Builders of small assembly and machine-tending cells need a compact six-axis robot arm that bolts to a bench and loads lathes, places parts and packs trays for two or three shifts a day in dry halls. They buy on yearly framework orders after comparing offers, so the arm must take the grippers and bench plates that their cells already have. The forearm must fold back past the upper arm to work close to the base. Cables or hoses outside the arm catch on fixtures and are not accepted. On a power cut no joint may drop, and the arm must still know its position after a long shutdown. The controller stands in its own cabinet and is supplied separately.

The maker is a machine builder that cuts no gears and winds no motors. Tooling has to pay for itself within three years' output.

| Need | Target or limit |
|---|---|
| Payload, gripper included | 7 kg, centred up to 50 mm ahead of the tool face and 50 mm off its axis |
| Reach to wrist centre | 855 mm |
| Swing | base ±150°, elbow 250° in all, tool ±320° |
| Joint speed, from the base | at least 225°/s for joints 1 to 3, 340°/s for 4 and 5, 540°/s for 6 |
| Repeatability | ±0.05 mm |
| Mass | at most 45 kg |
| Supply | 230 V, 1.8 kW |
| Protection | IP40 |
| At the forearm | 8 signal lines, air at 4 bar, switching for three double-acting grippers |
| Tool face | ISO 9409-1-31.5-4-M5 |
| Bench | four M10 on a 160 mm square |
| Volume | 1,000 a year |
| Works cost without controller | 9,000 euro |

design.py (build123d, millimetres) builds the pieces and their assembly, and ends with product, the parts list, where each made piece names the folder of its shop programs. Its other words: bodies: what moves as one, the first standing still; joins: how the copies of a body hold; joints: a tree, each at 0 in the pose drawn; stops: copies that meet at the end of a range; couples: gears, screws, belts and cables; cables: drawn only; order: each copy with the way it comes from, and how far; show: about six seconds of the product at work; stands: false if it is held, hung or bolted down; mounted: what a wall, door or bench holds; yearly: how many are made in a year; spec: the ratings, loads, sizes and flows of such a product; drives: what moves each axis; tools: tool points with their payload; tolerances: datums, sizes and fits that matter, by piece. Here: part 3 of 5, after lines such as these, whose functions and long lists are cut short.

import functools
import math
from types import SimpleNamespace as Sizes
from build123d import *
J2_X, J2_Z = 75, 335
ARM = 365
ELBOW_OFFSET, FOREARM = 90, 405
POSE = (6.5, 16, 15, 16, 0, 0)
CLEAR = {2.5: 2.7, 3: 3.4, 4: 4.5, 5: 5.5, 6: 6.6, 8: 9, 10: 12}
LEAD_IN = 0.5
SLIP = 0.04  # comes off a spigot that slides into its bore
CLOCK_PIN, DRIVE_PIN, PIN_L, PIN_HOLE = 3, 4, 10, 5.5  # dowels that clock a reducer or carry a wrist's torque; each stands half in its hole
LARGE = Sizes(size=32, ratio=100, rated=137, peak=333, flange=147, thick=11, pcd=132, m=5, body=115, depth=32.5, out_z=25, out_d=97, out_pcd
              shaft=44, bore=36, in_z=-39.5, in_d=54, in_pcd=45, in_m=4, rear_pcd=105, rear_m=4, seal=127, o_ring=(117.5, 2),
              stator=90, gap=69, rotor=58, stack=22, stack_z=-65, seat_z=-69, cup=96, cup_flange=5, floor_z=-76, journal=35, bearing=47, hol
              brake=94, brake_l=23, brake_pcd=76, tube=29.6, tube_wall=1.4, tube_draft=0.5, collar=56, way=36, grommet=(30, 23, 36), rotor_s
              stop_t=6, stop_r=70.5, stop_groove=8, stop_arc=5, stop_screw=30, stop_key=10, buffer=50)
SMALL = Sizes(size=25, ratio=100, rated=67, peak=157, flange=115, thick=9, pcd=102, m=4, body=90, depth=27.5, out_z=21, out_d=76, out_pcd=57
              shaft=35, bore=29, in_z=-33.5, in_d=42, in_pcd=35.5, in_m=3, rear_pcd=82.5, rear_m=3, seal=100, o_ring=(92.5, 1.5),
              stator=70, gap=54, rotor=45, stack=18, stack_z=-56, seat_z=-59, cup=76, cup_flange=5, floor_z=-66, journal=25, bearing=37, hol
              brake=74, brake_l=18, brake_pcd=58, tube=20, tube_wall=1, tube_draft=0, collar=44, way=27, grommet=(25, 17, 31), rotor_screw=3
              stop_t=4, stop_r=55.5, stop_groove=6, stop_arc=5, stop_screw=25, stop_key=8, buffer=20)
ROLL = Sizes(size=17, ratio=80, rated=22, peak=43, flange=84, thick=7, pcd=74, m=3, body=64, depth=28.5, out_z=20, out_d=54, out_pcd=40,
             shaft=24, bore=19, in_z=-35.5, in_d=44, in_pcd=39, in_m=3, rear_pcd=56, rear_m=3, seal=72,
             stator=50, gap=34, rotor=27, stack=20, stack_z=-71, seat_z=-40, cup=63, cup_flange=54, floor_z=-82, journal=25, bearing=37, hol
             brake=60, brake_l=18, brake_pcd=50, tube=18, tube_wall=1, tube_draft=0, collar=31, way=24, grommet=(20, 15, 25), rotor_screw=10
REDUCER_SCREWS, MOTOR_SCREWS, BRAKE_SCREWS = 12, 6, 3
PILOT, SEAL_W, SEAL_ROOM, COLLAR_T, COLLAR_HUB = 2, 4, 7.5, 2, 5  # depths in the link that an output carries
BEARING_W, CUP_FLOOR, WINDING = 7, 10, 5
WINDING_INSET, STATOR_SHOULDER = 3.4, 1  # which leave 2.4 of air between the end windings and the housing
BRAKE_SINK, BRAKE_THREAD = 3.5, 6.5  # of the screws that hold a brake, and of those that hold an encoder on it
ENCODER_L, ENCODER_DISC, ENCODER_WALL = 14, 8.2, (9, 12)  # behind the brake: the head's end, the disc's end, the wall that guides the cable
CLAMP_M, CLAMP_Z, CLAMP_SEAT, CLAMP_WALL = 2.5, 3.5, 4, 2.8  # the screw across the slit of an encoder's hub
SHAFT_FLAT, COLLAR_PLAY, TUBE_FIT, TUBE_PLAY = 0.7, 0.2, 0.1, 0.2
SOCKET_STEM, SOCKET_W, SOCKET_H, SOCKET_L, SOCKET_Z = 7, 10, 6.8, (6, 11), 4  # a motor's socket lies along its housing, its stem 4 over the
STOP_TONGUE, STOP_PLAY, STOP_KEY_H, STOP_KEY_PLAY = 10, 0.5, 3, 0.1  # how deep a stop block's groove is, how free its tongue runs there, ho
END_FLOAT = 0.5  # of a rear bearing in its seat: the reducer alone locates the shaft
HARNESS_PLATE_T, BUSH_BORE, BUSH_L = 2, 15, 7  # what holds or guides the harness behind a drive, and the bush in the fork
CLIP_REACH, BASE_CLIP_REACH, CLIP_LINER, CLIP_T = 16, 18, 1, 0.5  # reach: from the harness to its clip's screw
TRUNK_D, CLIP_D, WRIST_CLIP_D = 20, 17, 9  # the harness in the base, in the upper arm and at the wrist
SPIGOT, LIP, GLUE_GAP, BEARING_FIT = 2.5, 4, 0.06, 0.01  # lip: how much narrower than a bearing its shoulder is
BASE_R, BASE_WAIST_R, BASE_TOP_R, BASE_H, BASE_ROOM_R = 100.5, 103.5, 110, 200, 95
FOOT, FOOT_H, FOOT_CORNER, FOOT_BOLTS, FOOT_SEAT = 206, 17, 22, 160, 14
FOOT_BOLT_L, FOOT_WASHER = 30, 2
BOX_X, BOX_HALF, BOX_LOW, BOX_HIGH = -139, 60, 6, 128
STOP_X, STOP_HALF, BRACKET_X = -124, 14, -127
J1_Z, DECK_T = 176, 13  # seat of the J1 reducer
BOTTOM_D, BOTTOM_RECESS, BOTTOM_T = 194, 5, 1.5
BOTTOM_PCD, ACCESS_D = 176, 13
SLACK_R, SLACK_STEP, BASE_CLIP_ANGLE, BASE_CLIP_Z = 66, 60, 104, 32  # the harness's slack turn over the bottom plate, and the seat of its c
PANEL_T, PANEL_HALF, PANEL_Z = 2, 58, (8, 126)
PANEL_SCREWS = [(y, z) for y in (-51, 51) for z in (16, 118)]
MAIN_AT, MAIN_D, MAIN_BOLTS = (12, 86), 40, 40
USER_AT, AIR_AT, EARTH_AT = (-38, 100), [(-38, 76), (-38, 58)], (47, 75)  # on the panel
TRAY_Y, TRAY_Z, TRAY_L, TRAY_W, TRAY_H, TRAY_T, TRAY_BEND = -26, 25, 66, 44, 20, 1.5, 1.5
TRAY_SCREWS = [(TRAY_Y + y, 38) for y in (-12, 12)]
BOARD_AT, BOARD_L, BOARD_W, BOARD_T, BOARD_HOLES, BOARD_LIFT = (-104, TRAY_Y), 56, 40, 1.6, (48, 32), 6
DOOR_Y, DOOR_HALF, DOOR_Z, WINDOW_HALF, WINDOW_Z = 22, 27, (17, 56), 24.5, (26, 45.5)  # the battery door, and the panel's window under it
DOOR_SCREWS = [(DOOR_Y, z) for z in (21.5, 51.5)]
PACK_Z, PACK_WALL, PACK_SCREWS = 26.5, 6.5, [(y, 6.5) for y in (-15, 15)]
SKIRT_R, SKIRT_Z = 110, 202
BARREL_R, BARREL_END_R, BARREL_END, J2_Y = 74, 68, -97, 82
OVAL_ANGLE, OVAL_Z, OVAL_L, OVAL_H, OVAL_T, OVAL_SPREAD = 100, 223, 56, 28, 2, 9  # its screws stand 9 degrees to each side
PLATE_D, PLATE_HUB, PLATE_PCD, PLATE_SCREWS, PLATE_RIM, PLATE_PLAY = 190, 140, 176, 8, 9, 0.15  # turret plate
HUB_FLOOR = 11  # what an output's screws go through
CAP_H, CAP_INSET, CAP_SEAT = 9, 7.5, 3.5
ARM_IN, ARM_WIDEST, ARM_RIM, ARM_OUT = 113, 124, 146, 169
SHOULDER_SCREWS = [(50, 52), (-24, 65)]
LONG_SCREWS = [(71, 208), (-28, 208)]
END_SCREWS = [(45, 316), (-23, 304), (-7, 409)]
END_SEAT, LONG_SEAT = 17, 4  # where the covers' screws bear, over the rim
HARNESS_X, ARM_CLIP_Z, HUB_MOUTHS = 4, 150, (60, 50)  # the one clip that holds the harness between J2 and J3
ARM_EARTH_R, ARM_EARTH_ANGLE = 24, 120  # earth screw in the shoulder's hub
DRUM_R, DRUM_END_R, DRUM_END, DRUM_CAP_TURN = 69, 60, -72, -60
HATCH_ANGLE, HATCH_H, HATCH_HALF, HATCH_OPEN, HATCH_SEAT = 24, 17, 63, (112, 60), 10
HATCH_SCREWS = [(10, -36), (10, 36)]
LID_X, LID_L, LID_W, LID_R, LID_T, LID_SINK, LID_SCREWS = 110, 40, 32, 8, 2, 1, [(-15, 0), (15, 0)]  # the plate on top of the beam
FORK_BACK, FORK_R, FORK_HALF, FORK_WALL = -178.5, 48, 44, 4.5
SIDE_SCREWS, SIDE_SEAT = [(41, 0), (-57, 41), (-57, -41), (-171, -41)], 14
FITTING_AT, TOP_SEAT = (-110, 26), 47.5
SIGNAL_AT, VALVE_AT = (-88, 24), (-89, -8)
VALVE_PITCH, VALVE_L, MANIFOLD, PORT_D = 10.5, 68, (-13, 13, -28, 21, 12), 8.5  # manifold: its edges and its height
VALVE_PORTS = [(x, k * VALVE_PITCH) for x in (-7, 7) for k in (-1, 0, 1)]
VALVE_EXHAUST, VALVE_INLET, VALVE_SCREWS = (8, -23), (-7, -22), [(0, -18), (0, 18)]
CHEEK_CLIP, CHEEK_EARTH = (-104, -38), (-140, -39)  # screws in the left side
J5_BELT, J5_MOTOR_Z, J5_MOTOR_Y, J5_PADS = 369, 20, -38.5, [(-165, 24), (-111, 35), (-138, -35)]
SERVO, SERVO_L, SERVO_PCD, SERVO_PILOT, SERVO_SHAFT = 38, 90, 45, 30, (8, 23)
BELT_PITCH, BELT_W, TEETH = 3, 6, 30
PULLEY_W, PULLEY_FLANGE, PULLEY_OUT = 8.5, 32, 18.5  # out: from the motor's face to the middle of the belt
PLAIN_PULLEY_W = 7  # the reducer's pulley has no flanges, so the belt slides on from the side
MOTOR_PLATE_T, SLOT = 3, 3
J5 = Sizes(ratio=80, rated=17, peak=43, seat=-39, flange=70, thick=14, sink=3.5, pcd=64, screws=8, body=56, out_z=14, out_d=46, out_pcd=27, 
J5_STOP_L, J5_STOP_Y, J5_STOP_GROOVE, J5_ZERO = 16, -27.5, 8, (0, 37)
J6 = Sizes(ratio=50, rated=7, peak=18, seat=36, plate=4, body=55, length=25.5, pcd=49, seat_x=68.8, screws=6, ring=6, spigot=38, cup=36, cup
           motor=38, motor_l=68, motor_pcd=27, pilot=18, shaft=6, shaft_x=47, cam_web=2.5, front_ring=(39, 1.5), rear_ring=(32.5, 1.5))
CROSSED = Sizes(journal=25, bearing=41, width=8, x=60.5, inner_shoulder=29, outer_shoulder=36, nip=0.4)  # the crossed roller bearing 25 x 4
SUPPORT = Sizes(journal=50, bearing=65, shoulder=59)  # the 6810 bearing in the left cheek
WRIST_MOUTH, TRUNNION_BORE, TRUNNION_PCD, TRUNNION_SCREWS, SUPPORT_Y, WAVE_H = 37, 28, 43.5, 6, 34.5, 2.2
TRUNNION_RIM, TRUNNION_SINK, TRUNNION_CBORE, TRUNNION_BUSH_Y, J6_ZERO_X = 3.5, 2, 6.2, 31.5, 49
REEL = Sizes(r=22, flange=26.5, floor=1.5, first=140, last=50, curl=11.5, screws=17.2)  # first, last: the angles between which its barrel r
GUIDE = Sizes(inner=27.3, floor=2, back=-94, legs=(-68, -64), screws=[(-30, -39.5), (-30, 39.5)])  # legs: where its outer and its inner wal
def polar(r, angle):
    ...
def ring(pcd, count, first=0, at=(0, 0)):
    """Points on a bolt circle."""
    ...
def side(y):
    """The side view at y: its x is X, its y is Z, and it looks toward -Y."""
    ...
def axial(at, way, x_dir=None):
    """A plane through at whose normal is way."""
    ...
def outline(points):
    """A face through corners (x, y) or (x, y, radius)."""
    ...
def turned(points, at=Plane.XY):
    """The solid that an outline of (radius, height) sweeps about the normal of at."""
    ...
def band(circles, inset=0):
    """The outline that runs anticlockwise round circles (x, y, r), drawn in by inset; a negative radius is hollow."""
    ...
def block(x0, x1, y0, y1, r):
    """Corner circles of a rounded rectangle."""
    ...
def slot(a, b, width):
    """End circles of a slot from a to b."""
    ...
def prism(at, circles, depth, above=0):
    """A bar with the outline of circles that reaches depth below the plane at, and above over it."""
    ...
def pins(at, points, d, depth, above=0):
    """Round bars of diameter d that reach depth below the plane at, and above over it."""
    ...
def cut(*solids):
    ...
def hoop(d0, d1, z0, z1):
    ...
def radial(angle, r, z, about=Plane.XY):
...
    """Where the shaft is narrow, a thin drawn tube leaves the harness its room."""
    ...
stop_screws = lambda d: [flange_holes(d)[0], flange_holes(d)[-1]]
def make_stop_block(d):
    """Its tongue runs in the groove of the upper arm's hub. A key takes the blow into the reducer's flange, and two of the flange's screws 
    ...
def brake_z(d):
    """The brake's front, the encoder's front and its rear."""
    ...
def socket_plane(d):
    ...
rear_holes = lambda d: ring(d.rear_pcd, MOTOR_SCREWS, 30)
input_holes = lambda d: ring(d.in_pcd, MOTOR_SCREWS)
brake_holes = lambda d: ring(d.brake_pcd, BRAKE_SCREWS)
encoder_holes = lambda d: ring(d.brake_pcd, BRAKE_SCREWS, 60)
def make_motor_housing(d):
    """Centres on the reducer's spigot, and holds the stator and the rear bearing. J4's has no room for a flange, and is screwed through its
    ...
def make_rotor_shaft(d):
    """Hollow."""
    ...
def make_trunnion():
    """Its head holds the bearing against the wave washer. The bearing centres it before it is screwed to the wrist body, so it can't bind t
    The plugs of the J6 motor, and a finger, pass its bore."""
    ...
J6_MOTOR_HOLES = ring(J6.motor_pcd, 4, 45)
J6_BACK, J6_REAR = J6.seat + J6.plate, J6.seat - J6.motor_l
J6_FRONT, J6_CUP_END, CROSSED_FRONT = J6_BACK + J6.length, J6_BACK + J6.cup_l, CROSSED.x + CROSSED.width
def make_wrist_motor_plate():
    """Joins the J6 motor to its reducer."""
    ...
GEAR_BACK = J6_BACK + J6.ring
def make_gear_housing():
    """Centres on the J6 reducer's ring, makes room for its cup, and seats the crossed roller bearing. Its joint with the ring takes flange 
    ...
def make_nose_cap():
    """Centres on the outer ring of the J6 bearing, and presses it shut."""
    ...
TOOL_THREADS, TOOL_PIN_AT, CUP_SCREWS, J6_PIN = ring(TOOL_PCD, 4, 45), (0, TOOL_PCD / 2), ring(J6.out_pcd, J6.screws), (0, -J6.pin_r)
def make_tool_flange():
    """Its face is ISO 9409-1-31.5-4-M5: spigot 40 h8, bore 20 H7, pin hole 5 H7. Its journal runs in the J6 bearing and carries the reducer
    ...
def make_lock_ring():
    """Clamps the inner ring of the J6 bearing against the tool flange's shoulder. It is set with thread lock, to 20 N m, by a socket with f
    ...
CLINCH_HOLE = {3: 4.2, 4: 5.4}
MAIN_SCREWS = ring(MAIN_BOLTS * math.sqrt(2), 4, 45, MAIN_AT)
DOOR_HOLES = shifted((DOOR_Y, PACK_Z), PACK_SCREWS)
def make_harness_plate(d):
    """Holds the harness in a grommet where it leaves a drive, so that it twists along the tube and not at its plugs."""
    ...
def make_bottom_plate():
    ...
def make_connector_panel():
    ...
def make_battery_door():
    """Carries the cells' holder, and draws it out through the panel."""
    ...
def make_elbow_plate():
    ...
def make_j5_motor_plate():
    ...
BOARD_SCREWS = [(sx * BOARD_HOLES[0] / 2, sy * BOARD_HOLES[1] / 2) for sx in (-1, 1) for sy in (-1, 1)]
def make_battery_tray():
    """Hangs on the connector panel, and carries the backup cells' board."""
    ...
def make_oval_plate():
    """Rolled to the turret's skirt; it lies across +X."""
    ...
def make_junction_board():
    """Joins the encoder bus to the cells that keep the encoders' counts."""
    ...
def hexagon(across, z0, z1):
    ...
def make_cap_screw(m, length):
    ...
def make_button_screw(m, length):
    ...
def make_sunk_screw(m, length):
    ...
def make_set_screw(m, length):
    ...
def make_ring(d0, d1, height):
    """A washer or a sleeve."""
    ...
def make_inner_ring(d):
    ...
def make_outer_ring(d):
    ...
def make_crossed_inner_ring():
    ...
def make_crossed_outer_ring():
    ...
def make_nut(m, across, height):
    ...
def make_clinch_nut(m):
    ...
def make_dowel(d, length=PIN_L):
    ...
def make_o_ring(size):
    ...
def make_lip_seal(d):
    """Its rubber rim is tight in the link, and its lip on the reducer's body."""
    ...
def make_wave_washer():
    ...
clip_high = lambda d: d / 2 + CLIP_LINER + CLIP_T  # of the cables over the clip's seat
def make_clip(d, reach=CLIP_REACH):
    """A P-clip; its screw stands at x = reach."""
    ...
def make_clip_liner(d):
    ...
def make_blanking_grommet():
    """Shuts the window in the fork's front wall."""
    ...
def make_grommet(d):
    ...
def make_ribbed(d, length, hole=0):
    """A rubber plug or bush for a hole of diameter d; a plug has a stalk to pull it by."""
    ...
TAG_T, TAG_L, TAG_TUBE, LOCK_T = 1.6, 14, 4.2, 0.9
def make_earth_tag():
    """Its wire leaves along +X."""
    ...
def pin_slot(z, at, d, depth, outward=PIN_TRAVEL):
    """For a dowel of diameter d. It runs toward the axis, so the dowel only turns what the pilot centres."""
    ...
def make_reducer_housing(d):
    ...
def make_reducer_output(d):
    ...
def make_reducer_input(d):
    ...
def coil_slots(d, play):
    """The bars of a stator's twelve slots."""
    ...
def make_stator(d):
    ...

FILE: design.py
def make_windings(d):
    with BuildPart() as coils:
        for z in (d.stack_z - WINDING, d.stack_z + d.stack):
            add(turned([(d.gap / 2 + 1, z, 1), (d.stator / 2 - WINDING_INSET, z, 1), (d.stator / 2 - WINDING_INSET, z + WINDING, 1), (d.gap / 2 + 1, z + WINDING, 1)]))
        add(coil_slots(d, 0))
    return coils.part


def make_rotor(d):
    with BuildPart() as rotor:
        add(hoop(d.rotor, d.gap - 1, d.stack_z, d.stack_z + d.stack))
    return rotor.part


def flat_on(d, z0, z1, depth=0.5):
    """Cuts the flat of a shaft."""
    return Solid.make_box(3, d, z1 - z0, Plane((d / 2 - depth, -d / 2, z0)))


def hub_bore(d):
    """The bore of a hub, which has the rotor shaft's flat."""
    front, _, back = brake_z(d)
    return pins(Plane.XY.offset(front), [(0, 0)], d.journal, front - back)[0] - flat_on(d.journal, back, front, SHAFT_FLAT - 0.03)


encoder_spigot = lambda d: d.brake_pcd - 7


def make_brake(d):
    """Its spigot centres it in the bearing's seat, and a recess behind centres the encoder; each has screws of its own."""
    front, back, _ = brake_z(d)
    rear = Plane.XY.offset(back)
    with BuildPart() as coil:
        add([hoop(d.journal + 3, d.brake, back, front), hoop(d.bearing - LIP, d.bearing - SLIP, front, front + CUP_FLOOR - BEARING_W - END_FLOAT)])
        cut(hoop(d.journal, d.brake_pcd - 7, front - 7.2, front - 2.8), hoop(d.journal, d.journal + 7, back, front - 7.2), *pins(rear, [(0, 0)], encoder_spigot(d), 0, 1.2))
        cut(*pins(rear, brake_holes(d), CLEAR[3], 0, d.brake_l), *pins(rear, brake_holes(d), 6, 0, BRAKE_SINK), *pins(rear, encoder_holes(d), 3, 0, BRAKE_THREAD))
    return coil.part


def make_brake_disc(d):
    """The friction disc and the splined hub that it floats on."""
    front = brake_z(d)[0]
    with BuildPart() as disc:
        add([hoop(d.journal - 4, d.brake_pcd - 8, front - 7, front - 3), hoop(d.journal - 4, d.journal + 6, front - 15, front - 7)])
        cut(hub_bore(d))
    return disc.part


BUS_L, BUS_H = 14, 6
bus_r = lambda d: d.brake_pcd / 4 + 4.5 + BUS_L / 2  # beside the harness plate

def make_encoder(d):
    """The reading head: a cup that goes on after the disc is clamped."""
    _, front, back = brake_z(d)
    room, guide, grommet, spigot = d.brake_pcd / 2 - 5, tube_radii(d, front - ENCODER_WALL[0])[1] + TUBE_PLAY / 2, d.grommet[2] / 2 + 0.5, (encoder_spigot(d) - SLIP) / 2
    near, far = (front - z for z in ENCODER_WALL)
    with BuildPart() as head:
        add(turned([(room, front + 1), (spigot, front + 1), (spigot, front), (d.brake / 2 - 2, front), (d.brake / 2 - 2, back), (grommet, back), (grommet, far),
                    (guide, far), (guide, near - LEAD_IN), (guide + LEAD_IN, near), (room, near)]))
        cut(*pins(Plane.XY.offset(front), encoder_holes(d), CLEAR[3], ENCODER_L))
        with Locations((bus_r(d), 0, back)):  # the sockets of the bus
            Box(BUS_L, 12, BUS_H, align=(Align.CENTER, Align.CENTER, Align.MAX))
    return head.part


def clamp_seat(d):
    """Where the screw of an encoder's hub bears."""
    return axial((-d.journal / 2 - CLAMP_WALL, CLAMP_SEAT, brake_z(d)[1] - CLAMP_Z), (0, 1, 0))


def make_encoder_disc(d):
    """The code ring on its slit hub."""
    front = brake_z(d)[1]
    with BuildPart() as disc:
        add([hoop(d.journal - 4, d.journal + 11, front - 7, front - 0.5), hoop(d.journal - 4, d.brake_pcd - 12, front - ENCODER_DISC, front - 7)])
        cut(hub_bore(d))
        with Locations((0, 0, front - 7)):  # the slit, and the cut that frees the hub's jaws from the ring
            Box(d.journal, 1, 7, align=(Align.MAX, Align.CENTER, Align.MIN), mode=Mode.SUBTRACT)
            Box(d.journal, d.brake, 0.5, align=(Align.MAX, Align.CENTER, Align.MIN), mode=Mode.SUBTRACT)
        cut(*pins(clamp_seat(d), [(0, 0)], 4.8, 0, 12), *pins(clamp_seat(d), [(0, 0)], CLEAR[CLAMP_M], CLAMP_SEAT), *pins(clamp_seat(d), [(0, 0)], CLAMP_M, 20))
    return disc.part


def make_motor_socket():
    """The motor's leads come up through its stem, and its mouth looks toward the drive's rear, along -Y."""
    ahead, behind = SOCKET_L
    mouth = side(-behind)
    with BuildPart() as socket:
        with BuildSketch(mouth):
            add(outline([(-SOCKET_W / 2, 0), (SOCKET_W / 2, 0), (SOCKET_W / 2, SOCKET_H, 2), (-SOCKET_W / 2, SOCKET_H, 2)]))
        extrude(amount=-ahead - behind)
        add(hoop(SOCKET_STEM - 2, SOCKET_STEM - GLUE_GAP, -4, 0))
        with BuildSketch(mouth):  # one corner is the key
            add(outline([(-4, 1), (4, 1), (4, 4), (2.2, 5.8), (-4, 5.8, 1)]))
        extrude(amount=-5, mode=Mode.SUBTRACT)
    return socket.part


SERVO_PARTS = (50, 24, 16)  # lengths of the stator, the brake and the encoder
SERVO_PLUG, BUS_PLUG = -32, -82  # along a servo, from its face


def servo_can(z0, z1, across, corner):
    return prism(Plane.XY.offset(z1), block(-across / 2, across / 2, -across / 2, across / 2, corner), z1 - z0)


def plug_block(z):
    return Solid.make_box(8, 12, 14, Plane((SERVO / 2 - 2, -6, z - 7)))


def make_servo_stator():
    with BuildPart() as case:
        add(servo_can(-SERVO_PARTS[0], -8, SERVO, 7))
        add(servo_can(-8, 0, SERVO, 1.5))
        add([*pins(Plane.XY, [(0, 0)], SERVO_PILOT, 0, 2.5), plug_block(SERVO_PLUG)])
        cut(*pins(Plane.XY, [(0, 0)], SERVO_SHAFT[0] + 0.1, SERVO_L, 3), *pins(Plane.XY.offset(-10), [(0, 0)], 21, 34), *pins(Plane.XY, ring(SERVO_PCD, 4, 45), 3, 8))
    return case.part


def make_servo_brake():
    with BuildPart() as brake:
        add(servo_can(-sum(SERVO_PARTS[:2]), -SERVO_PARTS[0], SERVO, 7))
        cut(*pins(Plane.XY, [(0, 0)], SERVO_SHAFT[0] + 0.1, SERVO_L))
    return brake.part


def make_servo_encoder():
    with BuildPart() as encoder:
        add([servo_can(-SERVO_L, -sum(SERVO_PARTS[:2]), SERVO - 3, 9), plug_block(BUS_PLUG)])
        cut(*pins(Plane.XY, [(0, 0)], SERVO_SHAFT[0] + 0.1, SERVO_L - 4))
    return encoder.part


def make_servo_rotor():
    d, length = SERVO_SHAFT
    with BuildPart() as rotor:
        add(pins(Plane.XY, [(0, 0)], d, SERVO_L - 5, length) + pins(Plane.XY.offset(-10.3), [(0, 0)], 20, 33.4))
        cut(flat_on(d, 8, length))
    return rotor.part


def make_pulley(width, flanged=False):
    """Its belt runs on z = 0."""
    r, half, hole = PULLEY_PD / 2 - 0.38, width / 2, SERVO_SHAFT[0]
    with BuildPart() as pulley:
        with BuildSketch(Plane.XY.offset(-half)):
            Circle(r)
            with PolarLocations(r, TEETH):
                SlotOverall(2.7, 2.3, mode=Mode.SUBTRACT)
        extrude(amount=width)
        if flanged:
            add([hoop(hole, PULLEY_FLANGE, z, z + 1) for z in (-half, half - 1)])
        cut(*pins(Plane.XY, [(0, 0)], hole, 20, 20), *pins(Plane.YZ, [(0, 0)], 3, 0, r + 1))
    return pulley.part


def make_belt(length):
    """Round-tooth belt of 3 mm pitch, on pulleys at the origin and along +X."""
    r, span = PULLEY_PD / 2, (length - TEETH * BELT_PITCH) / 2

    def spot(s, h):
        turn, half = divmod(s % length, length / 2)
        x, y = (half, -r - h) if half < span else shifted((span, 0), [polar(r + h, math.degrees((half - span) / r) - 90)])[0]
        return (span - x, -y) if turn else (x, y)
    tooth = [(-1, -0.39), (-0.6, -1.3), (0, -1.5), (0.6, -1.3), (1, -0.39)]
    first = span + math.pi * r / 2  # a tooth lies in the far pulley's farthest groove
    inside = [spot(first + k * BELT_PITCH + u, h) for k in range(length // BELT_PITCH) for u, h in tooth]
    with BuildPart() as belt:
        with BuildSketch(Plane.XY.offset(-BELT_W / 2)):
            add(Face(band(slot((0, 0), (span, 0), PULLEY_PD + 1.6)), [Wire.make_polygon(inside)]))
        extrude(amount=BELT_W)
    return belt.part


J5_PULLEY = J5_MOTOR_Y - PULLEY_OUT - J5.seat  # the middle of the belt, from the reducer's seat


def make_j5_reducer_housing():
    """Its wide part holds the gear and the rear bearing of the input, its nose the crossed rollers. The stop pin clocks it, in a slot that is open to the rim."""
    r, hub, neck = (J5.body - SLIP) / 2, J5.out_d / 2 + 0.3, 5.05
    with BuildPart() as case:
        add(turned([(neck, -J5.thick), (J5.flange / 2, -J5.thick), (J5.flange / 2, 0), (r, 0), (r, J5.out_z - 3), (hub, J5.out_z - 3), (hub, 0), (25.3, 0), (25.3, 5 - J5.thick), (neck, 5 - J5.thick)]))
        cut(*pins(Plane.XY, J5_HOLES, CLEAR[3], J5.thick), *pins(Plane.XY.offset(-J5.thick), J5_HOLES, 6.5, 0, J5.sink), pin_slot(0, J5_STOP, DRIVE_PIN, PIN_HOLE, DRIVE_PIN))
    return case.part


def make_j5_reducer_output():
    """It holds the front bearing of the input."""
    face = Plane.XY.offset(J5.out_z)
    with BuildPart() as output:
        add(pins(face, [(0, 0)], J5.out_d - SLIP, J5.out_z - 0.3))
        cut(*pins(face, J5_OUT_HOLES, 4, 8), pin_slot(J5.out_z, J5_PIN, DRIVE_PIN, PIN_HOLE + 1), *pins(Plane.XY, [(0, 0)], 8.1, 0, 7.5))
    return output.part


def make_j5_reducer_input():
    """The wave generator between its two bearings, which take the belt's pull; the pulley stops on its shoulder."""
    end, shoulder = (J5_PULLEY + way * PLAIN_PULLEY_W / 2 for way in (-1, 1))
    with BuildPart() as cam:
        add(turned([(0, end), (4, end), (4, shoulder), (5, shoulder), (5, 5.5 - J5.thick), (25, 5.5 - J5.thick), (25, -0.5), (4, -0.5), (4, 7), (0, 7)]))
        cut(flat_on(SERVO_SHAFT[0], end, shoulder))
    return cam.part


def make_j6_reducer_ring():
    """The circular spline."""
    r, teeth, spigot = (J6.body - SLIP) / 2, J6.cup / 2 + 0.3, (J6.spigot - SLIP) / 2
    with BuildPart() as spline:
        add(turned([(teeth, J6_BACK), (r, J6_BACK), (r, GEAR_BACK), (spigot, GEAR_BACK), (spigot, GEAR_BACK + PILOT), (teeth, GEAR_BACK + PILOT)]))
        cut(*pins(Plane.XY.offset(GEAR_BACK), J6_HOLES, CLEAR[3], J6.ring))
    return spline.part


def make_j6_reducer_output():
    """The flexspline: a cup, whose boss is screwed to the tool flange from inside."""
    r, floor, face = J6.cup / 2, J6_CUP_END - J6.boss_t, Plane.XY.offset(J6_CUP_END)
    with BuildPart() as cup:
        add(turned([(J6.hub / 2, floor), (r - 0.8, floor), (r - 0.8, J6_BACK + 1), (r, J6_BACK + 1), (r, floor + 0.8), (J6.boss / 2, floor + 0.8), (J6.boss / 2, J6_CUP_END), (J6.hub / 2, J6_CUP_END)]))
        cut(*pins(face, CUP_SCREWS, CLEAR[4], J6.boss_t), pin_slot(J6_CUP_END, J6_PIN, CLOCK_PIN, J6.boss_t))
    return cup.part


def j6_shaft(play):
    return pins(Plane.XY.offset(J6.shaft_x), [(0, 0)], J6.shaft + play, J6.shaft_x - J6_REAR - 5)[0] - flat_on(J6.shaft + play, J6_BACK, J6.shaft_x)


def make_j6_reducer_input():
    """The wave generator. It sits on the shaft's flat, and a screw draws its web against the shaft's end. Its hub has the set's Oldham coupling"""
    top = J6.shaft_x + J6.cam_web
    with BuildPart() as cam:
        add(turned([(CLEAR[3] / 2, J6_BACK + 1.5), (17, J6_BACK + 1.5), (17, J6_BACK + 7.5), (6, J6_BACK + 7.5), (6, top), (CLEAR[3] / 2, top)]))
        cut(j6_shaft(0.01))
    return cam.part


J6_PARTS, J6_PLUGS = (40, 15, 13), (0, -7)  # lengths of the stator, the brake and the encoder; the sockets for power and for the bus


def make_j6_stator():
    with BuildPart() as case:
        add([hoop(J6.shaft + 0.1, J6.motor, J6.seat - J6_PARTS[0], J6.seat), hoop(J6.shaft + 0.1, J6.pilot - SLIP, J6.seat, J6.seat + 2)])
        cut(*pins(Plane.XY.offset(J6.seat - 8), [(0, 0)], 21, 27), *pins(Plane.XY.offset(J6.seat), J6_MOTOR_HOLES, 3, 7))
        with Locations((J6.motor / 2, 0, J6_PLUGS[0])):  # sunk socket, which faces the trunnion
            Box(6, 10, 6, mode=Mode.SUBTRACT)
    return case.part


def make_j6_brake():
    with BuildPart() as brake:
        add(hoop(J6.shaft + 0.1, J6.motor, J6_REAR + J6_PARTS[2], J6.seat - J6_PARTS[0]))
        with Locations((J6.motor / 2, 0, J6_PLUGS[1])):  # the encoder's socket
            Box(6, 10, 6, mode=Mode.SUBTRACT)
    return brake.part


def make_j6_encoder():
    with BuildPart() as encoder:
        add(turned([(0, J6_REAR), (J6.motor / 2 - 7, J6_REAR), (J6.motor / 2, J6_REAR + 7), (J6.motor / 2, J6_REAR + J6_PARTS[2]), (0, J6_REAR + J6_PARTS[2])]))
        cut(*pins(Plane.XY.offset(J6_REAR + 4), [(0, 0)], J6.shaft + 0.1, 0, 20))
    return encoder.part


def make_j6_rotor():
    with BuildPart() as rotor:
        add([j6_shaft(0), *pins(Plane.XY.offset(J6.seat - 8.3), [(0, 0)], 20, 26.4)])
        cut(*pins(Plane.XY.offset(J6.shaft_x), [(0, 0)], 3, 7))
    return rotor.part


# ---- Connectors, air parts and cells; each stands on the outside of its wall

MAIN_TAIL, MAIN_NOSE = 16, 18


def make_main_receptacle():
    with BuildPart() as shell:
        add(prism(Plane.XY.offset(-PANEL_T), block(-25, 25, -25, 25, 5), 4))
        add(pins(Plane.XY, [(0, 0)], MAIN_D, MAIN_TAIL, MAIN_NOSE))
        cut(*pins(Plane.XY.offset(-PANEL_T), ring(MAIN_BOLTS * math.sqrt(2), 4, 45), 3, 4), *pins(Plane.XY.offset(MAIN_NOSE), [(0, 0)], MAIN_D - 5, 12))
    return shell.part


def make_main_plug():
    with BuildPart() as plug:
        add(turned([(MAIN_D / 2, 4), (25, 4), (25, 9), (27, 10), (27, 18), (25.5, 18), (25.5, 20), (27, 20), (27, 35), (24.5, 37), (24.5, 47), (22, 47), (22, 50), (23.5, 51), (23.5, 88), (19, 94), (0, 94),
                    (0, 7), (MAIN_D / 2 - 2.7, 7), (MAIN_D / 2 - 2.7, MAIN_NOSE), (MAIN_D / 2, MAIN_NOSE)]))
        cut(*pins(Plane.XY.offset(36), ring(57, 16), 5, 15))  # flutes of the coupling nut
    return plug.part


def make_signal_socket():
    """M12 A-coded, seventeen poles."""
    with BuildPart() as socket:
        add(turned([(0, -15), (8, -15), (8, 0), (10, 0), (10, 3.6), (9.6, 4), (6, 4), (6, -5), (4.2, -5), (4.2, 3.5), (0, 3.5)]))
        cut(*pins(Plane.XY.offset(3.5), ring(6.5, 11, 270) + ring(3.3, 5, 90) + [(0, 0)], 0.7, 6))
    return socket.part


UNION_TAIL = 16


def make_air_union():
    """Goes through a wall, and grips a 4 mm tube at each end."""
    with BuildPart() as union:
        add(turned([(2.1, -UNION_TAIL), (4, -UNION_TAIL), (4, -14), (6, -14), (6, 4), (4.9, 4), (4.9, 14), (4.4, 14.5), (3, 14.5), (3, 15.5), (4, 15.5), (4, 16.5), (2.1, 16.5)]))
        add(hexagon(14, 0, 4) - pins(Plane.XY, [(0, 0)], 6, 0, 4)[0])
    return union.part


VALVE_TOP, PORT_H = FORK_R - FORK_WALL - TOP_SEAT, 1.5


def make_valve_block():
    """Three solenoid valves hang under a manifold, whose six M5 outlets and silenced exhaust stand up through the fork's top."""
    *edges, high = MANIFOLD
    under, top = Plane.XY.offset(VALVE_TOP - high), Plane.XY.offset(PORT_H)
    with BuildPart() as valves:
        add(prism(Plane.XY.offset(VALVE_TOP), block(*edges, 3), high))
        with Locations(*[(0, k * VALVE_PITCH, under.origin.Z) for k in (-1, 0, 1)]):
            Box(26, 10, VALVE_L, align=(Align.CENTER, Align.CENTER, Align.MAX))
        add(pins(top, [*VALVE_PORTS, VALVE_EXHAUST], PORT_D - 0.5, PORT_H - VALVE_TOP) + pins(under, [VALVE_INLET], 9, 10))  # the inlet grips a 4 mm tube
        cut(*pins(top, VALVE_PORTS, 5, 6), *pins(Plane.XY.offset(VALVE_TOP), VALVE_SCREWS, 3, 8), *pins(under.offset(-10), [VALVE_INLET], 4.2, 0, 9))
    return valves.part


CELL_D, CELL_L, CELL_PITCH = 14.5, 50.5, 15.2
CELLS = [(0, k * CELL_PITCH, 3.5 + CELL_D / 2) for k in (-1, 0, 1)]


def make_cell():
    with BuildPart() as cell:
        add(turned([(0, -CELL_L / 2), (CELL_D / 2, -CELL_L / 2), (CELL_D / 2, CELL_L / 2 - 1.3), (2.5, CELL_L / 2 - 1.3), (2.5, CELL_L / 2), (0, CELL_L / 2)], Plane.YZ))
    return cell.part


PACK_END = axial((-CELL_L / 2 - PACK_WALL, 0, 0), (1, 0, 0))  # the face that the door is screwed to


def make_cell_holder():
    with BuildPart() as holder:
        with Locations(PACK_END.origin):
            Box(PACK_WALL + CELL_L + 3.5, 3 * CELL_PITCH + 2, 13, align=(Align.MIN, Align.CENTER, Align.MIN))
        cut(*(pins(axial((CELL_L / 2, y, z), (1, 0, 0)), [(0, 0)], CELL_D, CELL_L)[0] for _, y, z in CELLS))
        cut(*pins(PACK_END, PACK_SCREWS, 3, 0, 5.5))
    return holder.part



IN_BASE = Pos(0, 0, FOOT_BOLT_L - FOOT_SEAT - FOOT_WASHER) * Rot(0, 0, 180)  # the foot's bolts reach into the bench
IN_TURRET = IN_BASE * Rot(0, 0, POSE[0])
IN_ARM = IN_TURRET * Pos(J2_X, 0, J2_Z) * Rot(0, POSE[1], 0)
IN_ELBOW = IN_ARM * Pos(0, 0, ARM) * Rot(0, POSE[2], 0)
IN_FORK = IN_ELBOW * Pos(FOREARM, 0, ELBOW_OFFSET) * Rot(POSE[3], 0, 0)
IN_WRIST = IN_FORK * Rot(0, POSE[4], 0)
IN_TOOL = IN_WRIST * Rot(POSE[5], 0, 0)
FRAMES = {"base": IN_BASE, "turret": IN_TURRET, "upper arm": IN_ARM, "elbow": IN_ELBOW, "forearm": IN_FORK, "wrist": IN_WRIST, "flange": IN_TOOL}
LINKS = list(FRAMES)

# The link that each drive's motor sits in, the drive's fixed side, and its output
MOTOR_LINK = {1: "base", 2: "turret", 3: "elbow", 4: "elbow", 5: "forearm", 6: "wrist"}
FIXED = {**{j: FRAMES[MOTOR_LINK[j]] * seat.location for j, seat in SEATS.items()}, 5: IN_FORK * J5_SEAT.location, 6: IN_WRIST * J6_AXIS.location}
OUT = {1: IN_TURRET * J1_SEAT.location, 2: IN_ARM * HUBS[0][1].location, 3: IN_ARM * HUBS[1][1].location,
       4: IN_FORK * FORK_SEAT.location, 5: IN_WRIST * J5_SEAT.location, 6: IN_TOOL * J6_AXIS.location}
LARGE_FIXED, LARGE_OUT = [FIXED[1], FIXED[2]], [OUT[1], OUT[2]]
OVER = Rot(180, 0, 0)

SERVO_AT = IN_FORK * side(J5_MOTOR_Y).location * Pos(J5_MOTOR_X, J5_MOTOR_Z)
J5_LEAN = math.degrees(math.atan2(-J5_MOTOR_Z, -J5_MOTOR_X))
BELT = SERVO_AT * Pos(0, 0, PULLEY_OUT) * Rot(0, 0, J5_LEAN)  # from the motor toward the reducer
MOTOR_PULLEY, J5_PULLEY_AT, J5_INPUT = BELT * Rot(0, 0, 180 / TEETH), BELT * Pos(J5_SPAN, 0), FIXED[5] * Rot(0, 0, -J5_LEAN)
RADIAL = Rot(0, 90, 0)

PANEL = IN_BASE * BOX_FACE.location
PANEL_FRONT = PANEL * Pos(0, 0, PANEL_T)
BOARD = IN_BASE * Pos(*BOARD_AT, TRAY_Z + BOARD_LIFT)
PACK = IN_BASE * Pos(BOX_X - PANEL_T - PACK_END.origin.X, DOOR_Y, PACK_Z)
RIM, TOP, CAPS = IN_ARM * RIM_PLANE.location, IN_FORK * FORK_TOP.location, [IN_TURRET * BARREL_FACE.location, IN_ELBOW * DRUM_FACE.location]
LID, CHEEKS, LEFT_CHEEK = IN_ELBOW * LID_SEAT.location, [IN_FORK, IN_FORK * OVER], IN_FORK * FORK_LEFT.location
BEARING_AT, TRUNNION = IN_FORK * PITCH_AXIS.offset(SUPPORT_Y).location, IN_WRIST * PITCH_AXIS.location
WRIST_CLIP = LEFT_CHEEK * Pos(*from_left([CHEEK_CLIP])[0]) * Rot(0, 0, 90) * Pos(-CLIP_REACH, 0)
BASE_CLIP, ARM_CLIP, J6_BEARING = IN_BASE * BASE_CLIP_SEAT.location, RIM * Pos(HARNESS_X, -ARM_CLIP_Z), Pos(0, 0, CROSSED.x)
# An earth tag on the connector panel and on each casting from the turret to the wrist: the face that it lies on, and the way that its wires leave
EARTHS = [PANEL * Pos(*on_panel([EARTH_AT])[0]) * OVER * Rot(0, 0, 90), CAPS[0] * Pos(*cap_earth(BARREL_END_R)) * Rot(0, 0, 90),
          IN_ARM * SHOULDER_FLOOR.location * Pos(*ARM_EARTH_AT) * Rot(0, 0, ARM_EARTH_ANGLE + 115), CAPS[1] * Pos(*cap_earth(DRUM_END_R)) * Rot(0, 0, 90),
          LEFT_CHEEK * Pos(*from_left([CHEEK_EARTH])[0]) * Rot(0, 0, -45), IN_WRIST * WRIST_EARTH.location]
DRIVES = {1: LARGE, 2: LARGE, 3: SMALL, 4: ROLL}
STOPPED = (2, 3)  # the drives that carry a stop block


def spots(frame, points, z=0, under=False):
    """Places on the level z of a frame; under turns them over."""
    return [frame * Pos(x, y, z) * (OVER if under else Pos()) for x, y in points]


def drive_screws(*joints):
    """Where the screws of the drives of one size stand."""
    d = DRIVES[joints[0]]
    rows = {"flange": lambda j: spots(FIXED[j], flange_holes(d)[1:-1] if j in STOPPED else flange_holes(d), d.thick),
            "output": lambda j: spots(OUT[j], ring(d.out_pcd, REDUCER_SCREWS), d.out_z + (FORK_HUB if d is ROLL else HUB_FLOOR)),
            "rotor": lambda j: spots(FIXED[j], input_holes(d), d.seat_z, True),
            "housing": lambda j: spots(FIXED[j], rear_holes(d), -d.depth - d.cup_flange, True),
            "brake": lambda j: spots(FIXED[j], brake_holes(d), brake_z(d)[1] + BRAKE_SINK, True)}
    return Sizes(**{name: [place for j in joints for place in row(j)] for name, row in rows.items()})


def stop_screw_seats(j):
    d = DRIVES[j]
    return spots(FIXED[j], stop_screws(d), d.thick + d.stop_t)


def buffer_seats(j):
    d = DRIVES[j]
    first, last = stop_groove(d, STOP_RUNS[STOPPED.index(j)])
    return [OUT[j] * Pos(0, 0, d.out_z - SEAL_ROOM + STOP_TONGUE) * Rot(0, 0, angle) for angle in (first, last - buffer_arc(d))]


def bearing_seat(d):
    return Pos(0, 0, d.floor_z - BEARING_W)


def harness_seat(d):
    return Pos(0, 0, brake_z(d)[2] - HARNESS_PLATE_T)


def o_ring_seat(size):
    return Pos(0, 0, -o_ring_groove(size)[2] / 2)


if __name__ == "__main__":
    large, small, roll = drive_screws(1, 2), drive_screws(3), drive_screws(4)
    cap, button = make_cap_screw, make_button_screw
    side_cover, oval = make_forearm_cover(), make_oval_plate()
    assembly = Compound(children=[
        IN_BASE * make_base(),  # Base-1
        IN_TURRET * make_turret(),  # Turret-1
        IN_ARM * make_upper_arm(),  # Upper arm-1
        IN_ELBOW * make_elbow_housing(),  # Elbow housing-1
        IN_FORK * make_fork(),  # Forearm fork-1
        IN_WRIST * make_wrist_body(),  # Wrist body-1
        OUT[6] * make_tool_flange(),  # Tool flange-1
        OUT[1] * make_turret_plate(),  # Turret plate-1
        *[place * cap(6, 20) for place in spots(IN_TURRET, PLATE_HOLES, PLATE_TOP - PLATE_RIM, True)],  # Turret screw
        *[place * make_ribbed(ACCESS_D, 7) for place in spots(IN_BASE, ACCESS_HOLES, J1_Z - 9.5)],  # Access plug
        OUT[1] * Pos(0, 0, LARGE.out_z + HUB_FLOOR - BUSH_L) * make_ribbed(LARGE.way, BUSH_L, TRUNK_D),  # Turret bush-1
        BASE_CLIP * make_clip(TRUNK_D, BASE_CLIP_REACH),  # Base clip-1
        BASE_CLIP * make_clip_liner(TRUNK_D),  # Base clip liner-1

        IN_ARM * make_shoulder_cover(),  # Shoulder cover-1
        IN_ARM * make_long_cover(),  # Long cover-1
        IN_ARM * make_elbow_end_cover(),  # Elbow end cover-1
        CAPS[0] * make_turret_cap(),  # Turret cap-1
        CAPS[1] * make_elbow_cap(),  # Elbow cap-1
        IN_ELBOW * HATCH.location * make_elbow_top_cover(),  # Elbow top cover-1
        *[place * side_cover for place in CHEEKS],  # Forearm cover
        *[IN_TURRET * Rot(0, 0, hand * OVAL_ANGLE) * Pos(0, 0, OVAL_Z) * oval for hand in (1, -1)],  # Oval plate
        *[place * button(4, 25) for place in spots(RIM, from_left(SHOULDER_SCREWS + END_SCREWS), END_SEAT)],  # End cover screw
        *[place * button(4, 12) for place in spots(RIM, from_left(LONG_SCREWS), LONG_SEAT)],  # Long cover screw
        *[place * button(4, 12) for at, r in zip(CAPS, (BARREL_END_R, DRUM_END_R)) for place in spots(at, cap_screws(r), CAP_SEAT)],  # Cap screw
        *[place * button(3, 16) for place in spots(IN_ELBOW * HATCH.location, HATCH_SCREWS, HATCH_SEAT)],  # Top cover screw
        *[place * button(3, 20) for at in CHEEKS for place in spots(at * FORK_LEFT.location, from_left(SIDE_SCREWS), SIDE_SEAT)],  # Forearm cover screw
        *[IN_TURRET * radial(angle, SKIRT_R, OVAL_Z).location * button(4, 10) for angle in OVAL_SCREWS],  # Oval plate screw
        LID * make_elbow_plate(),  # Elbow plate-1
        *[place * button(3, 8) for place in spots(LID, LID_SCREWS, LID_T)],  # Elbow plate screw

        *[place * make_ring(10.5, 20, FOOT_WASHER) for place in spots(IN_BASE, FOOT_HOLES, FOOT_SEAT)],  # Foot washer
        *[place * cap(10, FOOT_BOLT_L) for place in spots(IN_BASE, FOOT_HOLES, FOOT_SEAT + FOOT_WASHER)],  # Foot bolt
        IN_BASE * Pos(STOP_X, 0, BASE_H) * cap(10, 20),  # Stop bolt-1
        IN_BASE * Pos(0, 0, BOTTOM_RECESS - BOTTOM_T) * make_bottom_plate(),  # Bottom plate-1
        *[place * button(4, 10) for place in spots(IN_BASE, BOTTOM_SCREWS, BOTTOM_RECESS - BOTTOM_T, True)],  # Bottom screw
        PANEL * make_connector_panel(),  # Connector panel-1
        *[place * button(4, 10) for place in spots(PANEL_FRONT, on_panel(PANEL_SCREWS))],  # Panel screw
        PANEL_FRONT * Pos(*on_panel([MAIN_AT])[0]) * make_main_receptacle(),  # Main receptacle-1

        PANEL_FRONT * Pos(*on_panel([MAIN_AT])[0]) * make_main_plug(),  # Main plug-1
        *[place * button(3, 6) for place in spots(PANEL_FRONT, on_panel(MAIN_SCREWS))],  # Receptacle screw
        *[place * make_signal_socket() for place in spots(PANEL_FRONT, on_panel([USER_AT])) + spots(TOP, [SIGNAL_AT])],  # Signal socket
        PANEL * Pos(*on_panel([USER_AT])[0], -3) * make_nut(16, 19, 3),  # Socket nut-1
        *[place * make_air_union() for place in spots(PANEL_FRONT, on_panel(AIR_AT)) + spots(TOP, [FITTING_AT])],  # Air union
        *[place * make_nut(12, 14, 4) for place in spots(PANEL, on_panel(AIR_AT), -4)],  # Union nut
        PANEL_FRONT * Pos(*on_panel([EARTH_AT])[0]) * button(4, 10),  # Earth screw-1
        *[place * make_earth_tag() for place in EARTHS],  # Earth tag
        *[place * Pos(0, 0, TAG_T) * make_ring(4.1, 7.6, LOCK_T) for place in EARTHS],  # Earth lock washer
        EARTHS[0] * Pos(0, 0, TAG_T + LOCK_T) * make_nut(4, 7, 3.2),  # Earth nut-1
        *[place * Pos(0, 0, TAG_T + LOCK_T) * button(4, 10) for place in EARTHS[1:]],  # Link earth screw
        IN_BASE * make_battery_tray(),  # Battery tray-1
        *[place * make_clinch_nut(4) for place in spots(PANEL, on_panel(TRAY_SCREWS), -TRAY_T, True)],  # Tray nut
        *[place * button(4, 6) for place in spots(PANEL_FRONT, on_panel(TRAY_SCREWS))],  # Tray screw
        *[place * make_ring(3, CLINCH_HOLE[3], BOARD_LIFT) for place in spots(BOARD, BOARD_SCREWS, -BOARD_LIFT)],  # Board standoff
        BOARD * make_junction_board(),  # Junction board-1
        *[place * button(3, 6) for place in spots(BOARD, BOARD_SCREWS, BOARD_T)],  # Board screw
        *[place * make_clinch_nut(3) for place in spots(PANEL, on_panel(DOOR_SCREWS), 0, True)],  # Door nut
        PANEL_FRONT * make_battery_door(),  # Battery door-1
        *[place * button(3, 6) for place in spots(PANEL_FRONT, on_panel(DOOR_SCREWS), PANEL_T)],  # Door screw
        *[place * button(3, 6) for place in spots(PANEL_FRONT, on_panel(DOOR_HOLES), PANEL_T)],  # Holder screw
        PACK * make_cell_holder(),  # Cell holder-1
        *[PACK * Pos(*at) * make_cell() for at in CELLS],  # Encoder cell

        *[place * make_reducer_housing(LARGE) for place in LARGE_FIXED],  # Large reducer housing
        *[place * make_reducer_output(LARGE) for place in LARGE_OUT],  # Large reducer output
        *[place * make_reducer_input(LARGE) for place in LARGE_FIXED],  # Large reducer input
        *[place * make_motor_housing(LARGE) for place in LARGE_FIXED],  # Large motor housing
        *[place * make_rotor_shaft(LARGE) for place in LARGE_FIXED],  # Large rotor shaft
        *[place * make_stator(LARGE) for place in LARGE_FIXED],  # Large stator
        *[place * make_windings(LARGE) for place in LARGE_FIXED],  # Large windings
        *[place * make_rotor(LARGE) for place in LARGE_FIXED],  # Large rotor
        *[place * bearing_seat(LARGE) * make_inner_ring(LARGE) for place in LARGE_FIXED],  # Large bearing inner ring
        *[place * bearing_seat(LARGE) * make_outer_ring(LARGE) for place in LARGE_FIXED],  # Large bearing outer ring
        *[place * make_brake(LARGE) for place in LARGE_FIXED],  # Large brake
        *[place * make_brake_disc(LARGE) for place in LARGE_FIXED],  # Large brake disc
        *[place * make_encoder(LARGE) for place in LARGE_FIXED],  # Large encoder
        *[place * make_encoder_disc(LARGE) for place in LARGE_FIXED],  # Large encoder disc
        *[place * o_ring_seat(LARGE.o_ring) * make_o_ring(LARGE.o_ring) for place in LARGE_FIXED],  # Large O-ring
        *[place * make_lip_seal(LARGE) for place in LARGE_OUT],  # Large lip seal
        *[place * make_large_cable_tube() for place in LARGE_OUT],  # Large cable tube
        *[place * harness_seat(LARGE) * make_harness_plate(LARGE) for place in LARGE_FIXED],  # Large harness plate
        *[place * harness_seat(LARGE) * make_grommet(LARGE) for place in LARGE_FIXED],  # Large grommet
        *[place * cap(5, 20) for place in large.flange],  # Large flange screw
        *[place * cap(5, 20) for place in large.output],  # Large output screw
        *[place * cap(4, LARGE.rotor_screw) for place in large.rotor],  # Large rotor screw
        *[place * cap(4, LARGE.housing_screw) for place in large.housing],  # Large housing screw
        *[place * cap(3, LARGE.brake_l + 2) for place in large.brake],  # Large brake screw
        FIXED[2] * make_stop_block(LARGE),  # Large stop block-1
        *[place * make_sunk_screw(5, LARGE.stop_screw) for place in stop_screw_seats(2)],  # Large stop screw
        *[place * make_stop_buffer(LARGE) for place in buffer_seats(2)],  # Large stop buffer

        FIXED[3] * make_reducer_housing(SMALL),  # Small reducer housing-1
        OUT[3] * make_reducer_output(SMALL),  # Small reducer output-1
        FIXED[3] * make_reducer_input(SMALL),  # Small reducer input-1
        FIXED[3] * make_motor_housing(SMALL),  # Small motor housing-1
        FIXED[3] * make_rotor_shaft(SMALL),  # Small rotor shaft-1
        FIXED[3] * make_stator(SMALL),  # Small stator-1
        FIXED[3] * make_windings(SMALL),  # Small windings-1
        FIXED[3] * make_rotor(SMALL),  # Small rotor-1
        FIXED[3] * bearing_seat(SMALL) * make_inner_ring(SMALL),  # Small bearing inner ring-1
        FIXED[3] * bearing_seat(SMALL) * make_outer_ring(SMALL),  # Small bearing outer ring-1
        FIXED[3] * make_brake(SMALL),  # Small brake-1
        FIXED[3] * make_brake_disc(SMALL),  # Small brake disc-1
        FIXED[3] * make_encoder(SMALL),  # Small encoder-1
        FIXED[3] * make_encoder_disc(SMALL),  # Small encoder disc-1
        FIXED[3] * o_ring_seat(SMALL.o_ring) * make_o_ring(SMALL.o_ring),  # Small O-ring-1
        OUT[3] * make_lip_seal(SMALL),  # Small lip seal-1
        OUT[3] * make_drawn_cable_tube(SMALL),  # Small cable tube-1
        OUT[3] * make_tube_collar(SMALL),  # Small tube collar-1
        FIXED[3] * harness_seat(SMALL) * make_harness_plate(SMALL),  # Small harness plate-1
        FIXED[3] * harness_seat(SMALL) * make_grommet(SMALL),  # Small grommet-1
        *[place * cap(4, 20) for place in small.flange],  # Small flange screw
        *[place * cap(4, 20) for place in small.output],  # Small output screw
        *[place * cap(3, SMALL.rotor_screw) for place in small.rotor],  # Small rotor screw
        *[place * cap(3, SMALL.housing_screw) for place in small.housing],  # Small housing screw
        *[place * cap(3, SMALL.brake_l + 2) for place in small.brake],  # Small brake screw
        FIXED[3] * make_stop_block(SMALL),  # Small stop block-1
        *[place * make_sunk_screw(4, SMALL.stop_screw) for place in stop_screw_seats(3)],  # Small stop screw
        *[place * make_stop_buffer(SMALL) for place in buffer_seats(3)],  # Small stop buffer
        ARM_CLIP * make_clip(CLIP_D),  # Harness clip-1
        ARM_CLIP * make_clip_liner(CLIP_D),  # Clip liner-1
        *[place * button(5, 8) for place in spots(RIM, from_left(CLIP_SCREWS), 2 * CLIP_T) + spots(LEFT_CHEEK, from_left([CHEEK_CLIP]), 2 * CLIP_T) + spots(BASE_CLIP, [(BASE_CLIP_REACH, 0)], 2 * CLIP_T)],  # Clip screw

        FIXED[4] * make_reducer_housing(ROLL),  # J4 reducer housing-1
        OUT[4] * make_reducer_output(ROLL),  # J4 reducer output-1
        FIXED[4] * make_reducer_input(ROLL),  # J4 reducer input-1
        FIXED[4] * make_motor_housing(ROLL),  # J4 motor housing-1
        FIXED[4] * make_rotor_shaft(ROLL),  # J4 rotor shaft-1
        FIXED[4] * make_stator(ROLL),  # J4 stator-1
        FIXED[4] * make_windings(ROLL),  # J4 windings-1
        FIXED[4] * make_rotor(ROLL),  # J4 rotor-1
        FIXED[4] * bearing_seat(ROLL) * make_inner_ring(ROLL),  # J4 bearing inner ring-1
        FIXED[4] * bearing_seat(ROLL) * make_outer_ring(ROLL),  # J4 bearing outer ring-1
        FIXED[4] * make_brake(ROLL),  # J4 brake-1
        FIXED[4] * make_brake_disc(ROLL),  # J4 brake disc-1
        FIXED[4] * make_encoder(ROLL),  # J4 encoder-1
        FIXED[4] * make_encoder_disc(ROLL),  # J4 encoder disc-1
        OUT[4] * make_lip_seal(ROLL),  # J4 lip seal-1
        OUT[4] * make_drawn_cable_tube(ROLL),  # J4 cable tube-1
        OUT[4] * make_tube_collar(ROLL),  # J4 tube collar-1
        FIXED[4] * harness_seat(ROLL) * make_harness_plate(ROLL),  # J4 harness plate-1
        FIXED[4] * harness_seat(ROLL) * make_grommet(ROLL),  # J4 grommet-1
        OUT[4] * Pos(0, 0, ROLL.out_z + FORK_HUB - BUSH_L) * make_ribbed(ROLL.way, BUSH_L, BUSH_BORE),  # Harness bush-1
        *[place * cap(3, 16) for place in roll.flange],  # J4 flange screw
        *[place * cap(3, 20) for place in roll.output],  # J4 output screw
        *[place * cap(3, ROLL.rotor_screw) for place in roll.rotor],  # J4 rotor screw
        *[place * cap(3, ROLL.housing_screw) for place in roll.housing],  # J4 housing screw
        *[place * cap(3, ROLL.brake_l + 2) for place in roll.brake],  # J4 brake screw

        *[FIXED[j] * socket_plane(d).location * make_motor_socket() for j, d in DRIVES.items()],  # Motor socket
        *[FIXED[j] * clamp_seat(d).location * cap(CLAMP_M, 10) for j, d in DRIVES.items()],  # Hub clamp screw
        *[place * cap(3, 20) for j, d in DRIVES.items() for place in spots(FIXED[j] * harness_seat(d), encoder_holes(d), 0, True)],  # Encoder screw
        *[place * make_dowel(CLOCK_PIN) for j, d in DRIVES.items() for place in spots(FIXED[j], flange_pin(d), -PIN_L / 2)],  # Flange dowel
        *[place * make_dowel(CLOCK_PIN) for j, d in DRIVES.items() for place in spots(OUT[j], output_pin(d), d.out_z - PIN_L / 2)],  # Output dowel

        SERVO_AT * make_servo_stator(),  # Servo stator-1
        SERVO_AT * make_servo_brake(),  # Servo brake-1
        SERVO_AT * make_servo_encoder(),  # Servo encoder-1
        MOTOR_PULLEY * Pos(0, 0, -PULLEY_OUT) * make_servo_rotor(),  # Servo rotor-1
        *[place * cap(3, 8) for place in spots(SERVO_AT, ring(SERVO_PCD, 4, 45), MOTOR_PLATE_T)],  # Servo screw
        MOTOR_PULLEY * make_pulley(PULLEY_W, flanged=True),  # Pulley-1
        J5_PULLEY_AT * make_pulley(PLAIN_PULLEY_W),  # J5 pulley-1
        *[place * Pos(SERVO_SHAFT[0] / 2 - 0.5 + 8, 0, 0) * RADIAL * make_set_screw(3, 8) for place in (MOTOR_PULLEY, J5_PULLEY_AT)],  # Pulley set screw
        FIXED[5] * make_j5_reducer_housing(),  # J5 reducer housing-1
        OUT[5] * make_j5_reducer_output(),  # J5 reducer output-1
        J5_INPUT * make_j5_reducer_input(),  # J5 reducer input-1
        *[place * cap(3, 16) for place in spots(FIXED[5], J5_HOLES, J5.sink - J5.thick, True)],  # J5 flange screw
        *[place * make_sunk_screw(4, 12) for place in spots(OUT[5], J5_OUT_HOLES, J5.out_z + J5.floor)],  # J5 output screw
        OUT[5] * Pos(*J5_PIN, J5.out_z + J5.floor - 1 - PIN_L) * make_dowel(DRIVE_PIN),  # J5 dowel-1
        FIXED[5] * Pos(*J5_STOP, J5_STOP_Y - J5.seat - J5_STOP_L) * make_dowel(DRIVE_PIN, J5_STOP_L),  # J5 stop pin-1
        IN_FORK * side(J5_MOTOR_Y).location * make_j5_motor_plate(),  # J5 motor plate-1
        *[place * cap(4, 10) for place in spots(IN_FORK * side(J5_MOTOR_Y).location, J5_PADS, MOTOR_PLATE_T)],  # J5 plate screw with thread lock
        BELT * make_belt(J5_BELT),  # J5 belt-1
        TRUNNION * make_trunnion(),  # Trunnion-1
        *[place * button(3, 20) for place in spots(TRUNNION, TRUNNION_HOLES, TRUNNION_TOP - TRUNNION_SINK)],  # Trunnion screw
        TRUNNION * Pos(0, 0, TRUNNION_BUSH_Y) * make_ribbed(TRUNNION_BORE, BUSH_L, WRIST_CLIP_D),  # Trunnion bush-1
        IN_WRIST * make_cable_reel(),  # Cable reel-1
        *[place * button(3, 8) for place in spots(TRUNNION, from_left(REEL_SCREWS), TRUNNION_TOP + REEL.floor)],  # Reel screw
        IN_FORK * make_cable_guide(),  # Cable guide-1
        *[place * button(3, 8) for place in spots(LEFT_CHEEK, from_left(GUIDE.screws), GUIDE.floor)],  # Guide screw
        BEARING_AT * make_wave_washer(),  # Wave washer-1
        BEARING_AT * Pos(0, 0, WAVE_H) * make_inner_ring(SUPPORT),  # Wrist bearing inner ring-1
        BEARING_AT * Pos(0, 0, WAVE_H) * make_outer_ring(SUPPORT),  # Wrist bearing outer ring-1
        WRIST_CLIP * make_clip(WRIST_CLIP_D),  # Wrist clip-1
        WRIST_CLIP * make_clip_liner(WRIST_CLIP_D),  # Wrist clip liner-1
        IN_FORK * FORK_FRONT.location * make_blanking_grommet(),  # Blanking grommet-1
        TOP * Pos(*VALVE_AT) * make_valve_block(),  # Valve block-1
        *[place * button(3, 10) for place in spots(TOP, shifted(VALVE_AT, VALVE_SCREWS))],  # Valve screw

        FIXED[6] * make_j6_stator(),  # J6 stator-1
        FIXED[6] * make_j6_brake(),  # J6 brake-1
        FIXED[6] * make_j6_encoder(),  # J6 encoder-1
        FIXED[6] * make_j6_rotor(),  # J6 rotor-1
        FIXED[6] * make_wrist_motor_plate(),  # J6 motor plate-1
        FIXED[6] * Pos(0, 0, J6_BACK) * o_ring_seat(J6.front_ring) * make_o_ring(J6.front_ring),  # J6 reducer O-ring-1
        FIXED[6] * Pos(0, 0, J6.seat) * OVER * o_ring_seat(J6.rear_ring) * make_o_ring(J6.rear_ring),  # J6 motor O-ring-1
        *[place * make_sunk_screw(3, 10) for place in spots(FIXED[6], J6_MOTOR_HOLES, J6_BACK)],  # J6 motor screw
        FIXED[6] * make_j6_reducer_ring(),  # J6 reducer ring-1
        OUT[6] * make_j6_reducer_output(),  # J6 reducer output-1
        FIXED[6] * make_j6_reducer_input(),  # J6 reducer input-1
        FIXED[6] * Pos(0, 0, J6.shaft_x + J6.cam_web) * cap(3, 8),  # J6 shaft screw-1
        FIXED[6] * make_nose_cap(),  # Nose cap-1
        *[place * cap(3, 40) for place in spots(FIXED[6], J6_HOLES, J6.seat_x)],  # Nose screw
        FIXED[6] * make_gear_housing(),  # J6 gear housing-1
        FIXED[6] * J6_BEARING * make_crossed_outer_ring(),  # J6 bearing outer ring-1
        OUT[6] * J6_BEARING * make_crossed_inner_ring(),  # J6 bearing inner ring-1
        OUT[6] * make_lock_ring(),  # J6 lock ring-1
        *[place * cap(4, 10) for place in spots(OUT[6], CUP_SCREWS, J6_CUP_END - J6.boss_t, True)],  # Tool flange screw
        OUT[6] * Pos(*J6_PIN, J6_CUP_END + PIN_HOLE - J6.pin_l) * make_dowel(CLOCK_PIN, J6.pin_l),  # J6 dowel-1
    ])


# ---- The harness. A way is a list of corners (link, point, widest bend); a cable bends round them as widely as it can.

def xyz(v, digits=3):
    return [round(c, digits) + 0.0 for c in v]


def point(frame, *p):
    return (frame * Pos(*p)).position


def heading(frame, *p):
    return (point(frame, *p) - frame.position).normalized()


def corners(link, *points, frame=None, widest=24):
    return [(link, point(frame or FRAMES[link], *p), widest) for p in points]


def about_y(at, r, angle, y):
    """A point at r from an axis along Y through at (x, z)."""
    return at[0] + polar(r, angle)[0], y, at[1] + polar(r, angle)[1]


HARNESS_Y, J2_AT, J1_DROP, J1_LOW = ARM_RIM + clip_high(CLIP_D), (J2_X, J2_Z), -62, BASE_CLIP_Z - clip_high(TRUNK_D)
J2_TURN, J3_TURN, J5_UNDER = BARREL_END + 12, DRUM_END + 2, -9
MAIN_END = BOX_X - PANEL_T + MAIN_TAIL
# The lanes that lie round the encoder bus, with their diameters; the last one leaves the trunk first
BUS_D, LANES = 4, {"signal": 5, "valve air": 4, "earth": 2.5, "direct air": 4, "J6": 4.5, "J5": 4.5, "J4": 4.5, "J3": 5.5, "J2": 6.5}
slack_corner = lambda k: (*polar(SLACK_R / math.cos(math.radians(SLACK_STEP / 2)), BASE_CLIP_ANGLE + (0.5 - k) * SLACK_STEP), J1_LOW)
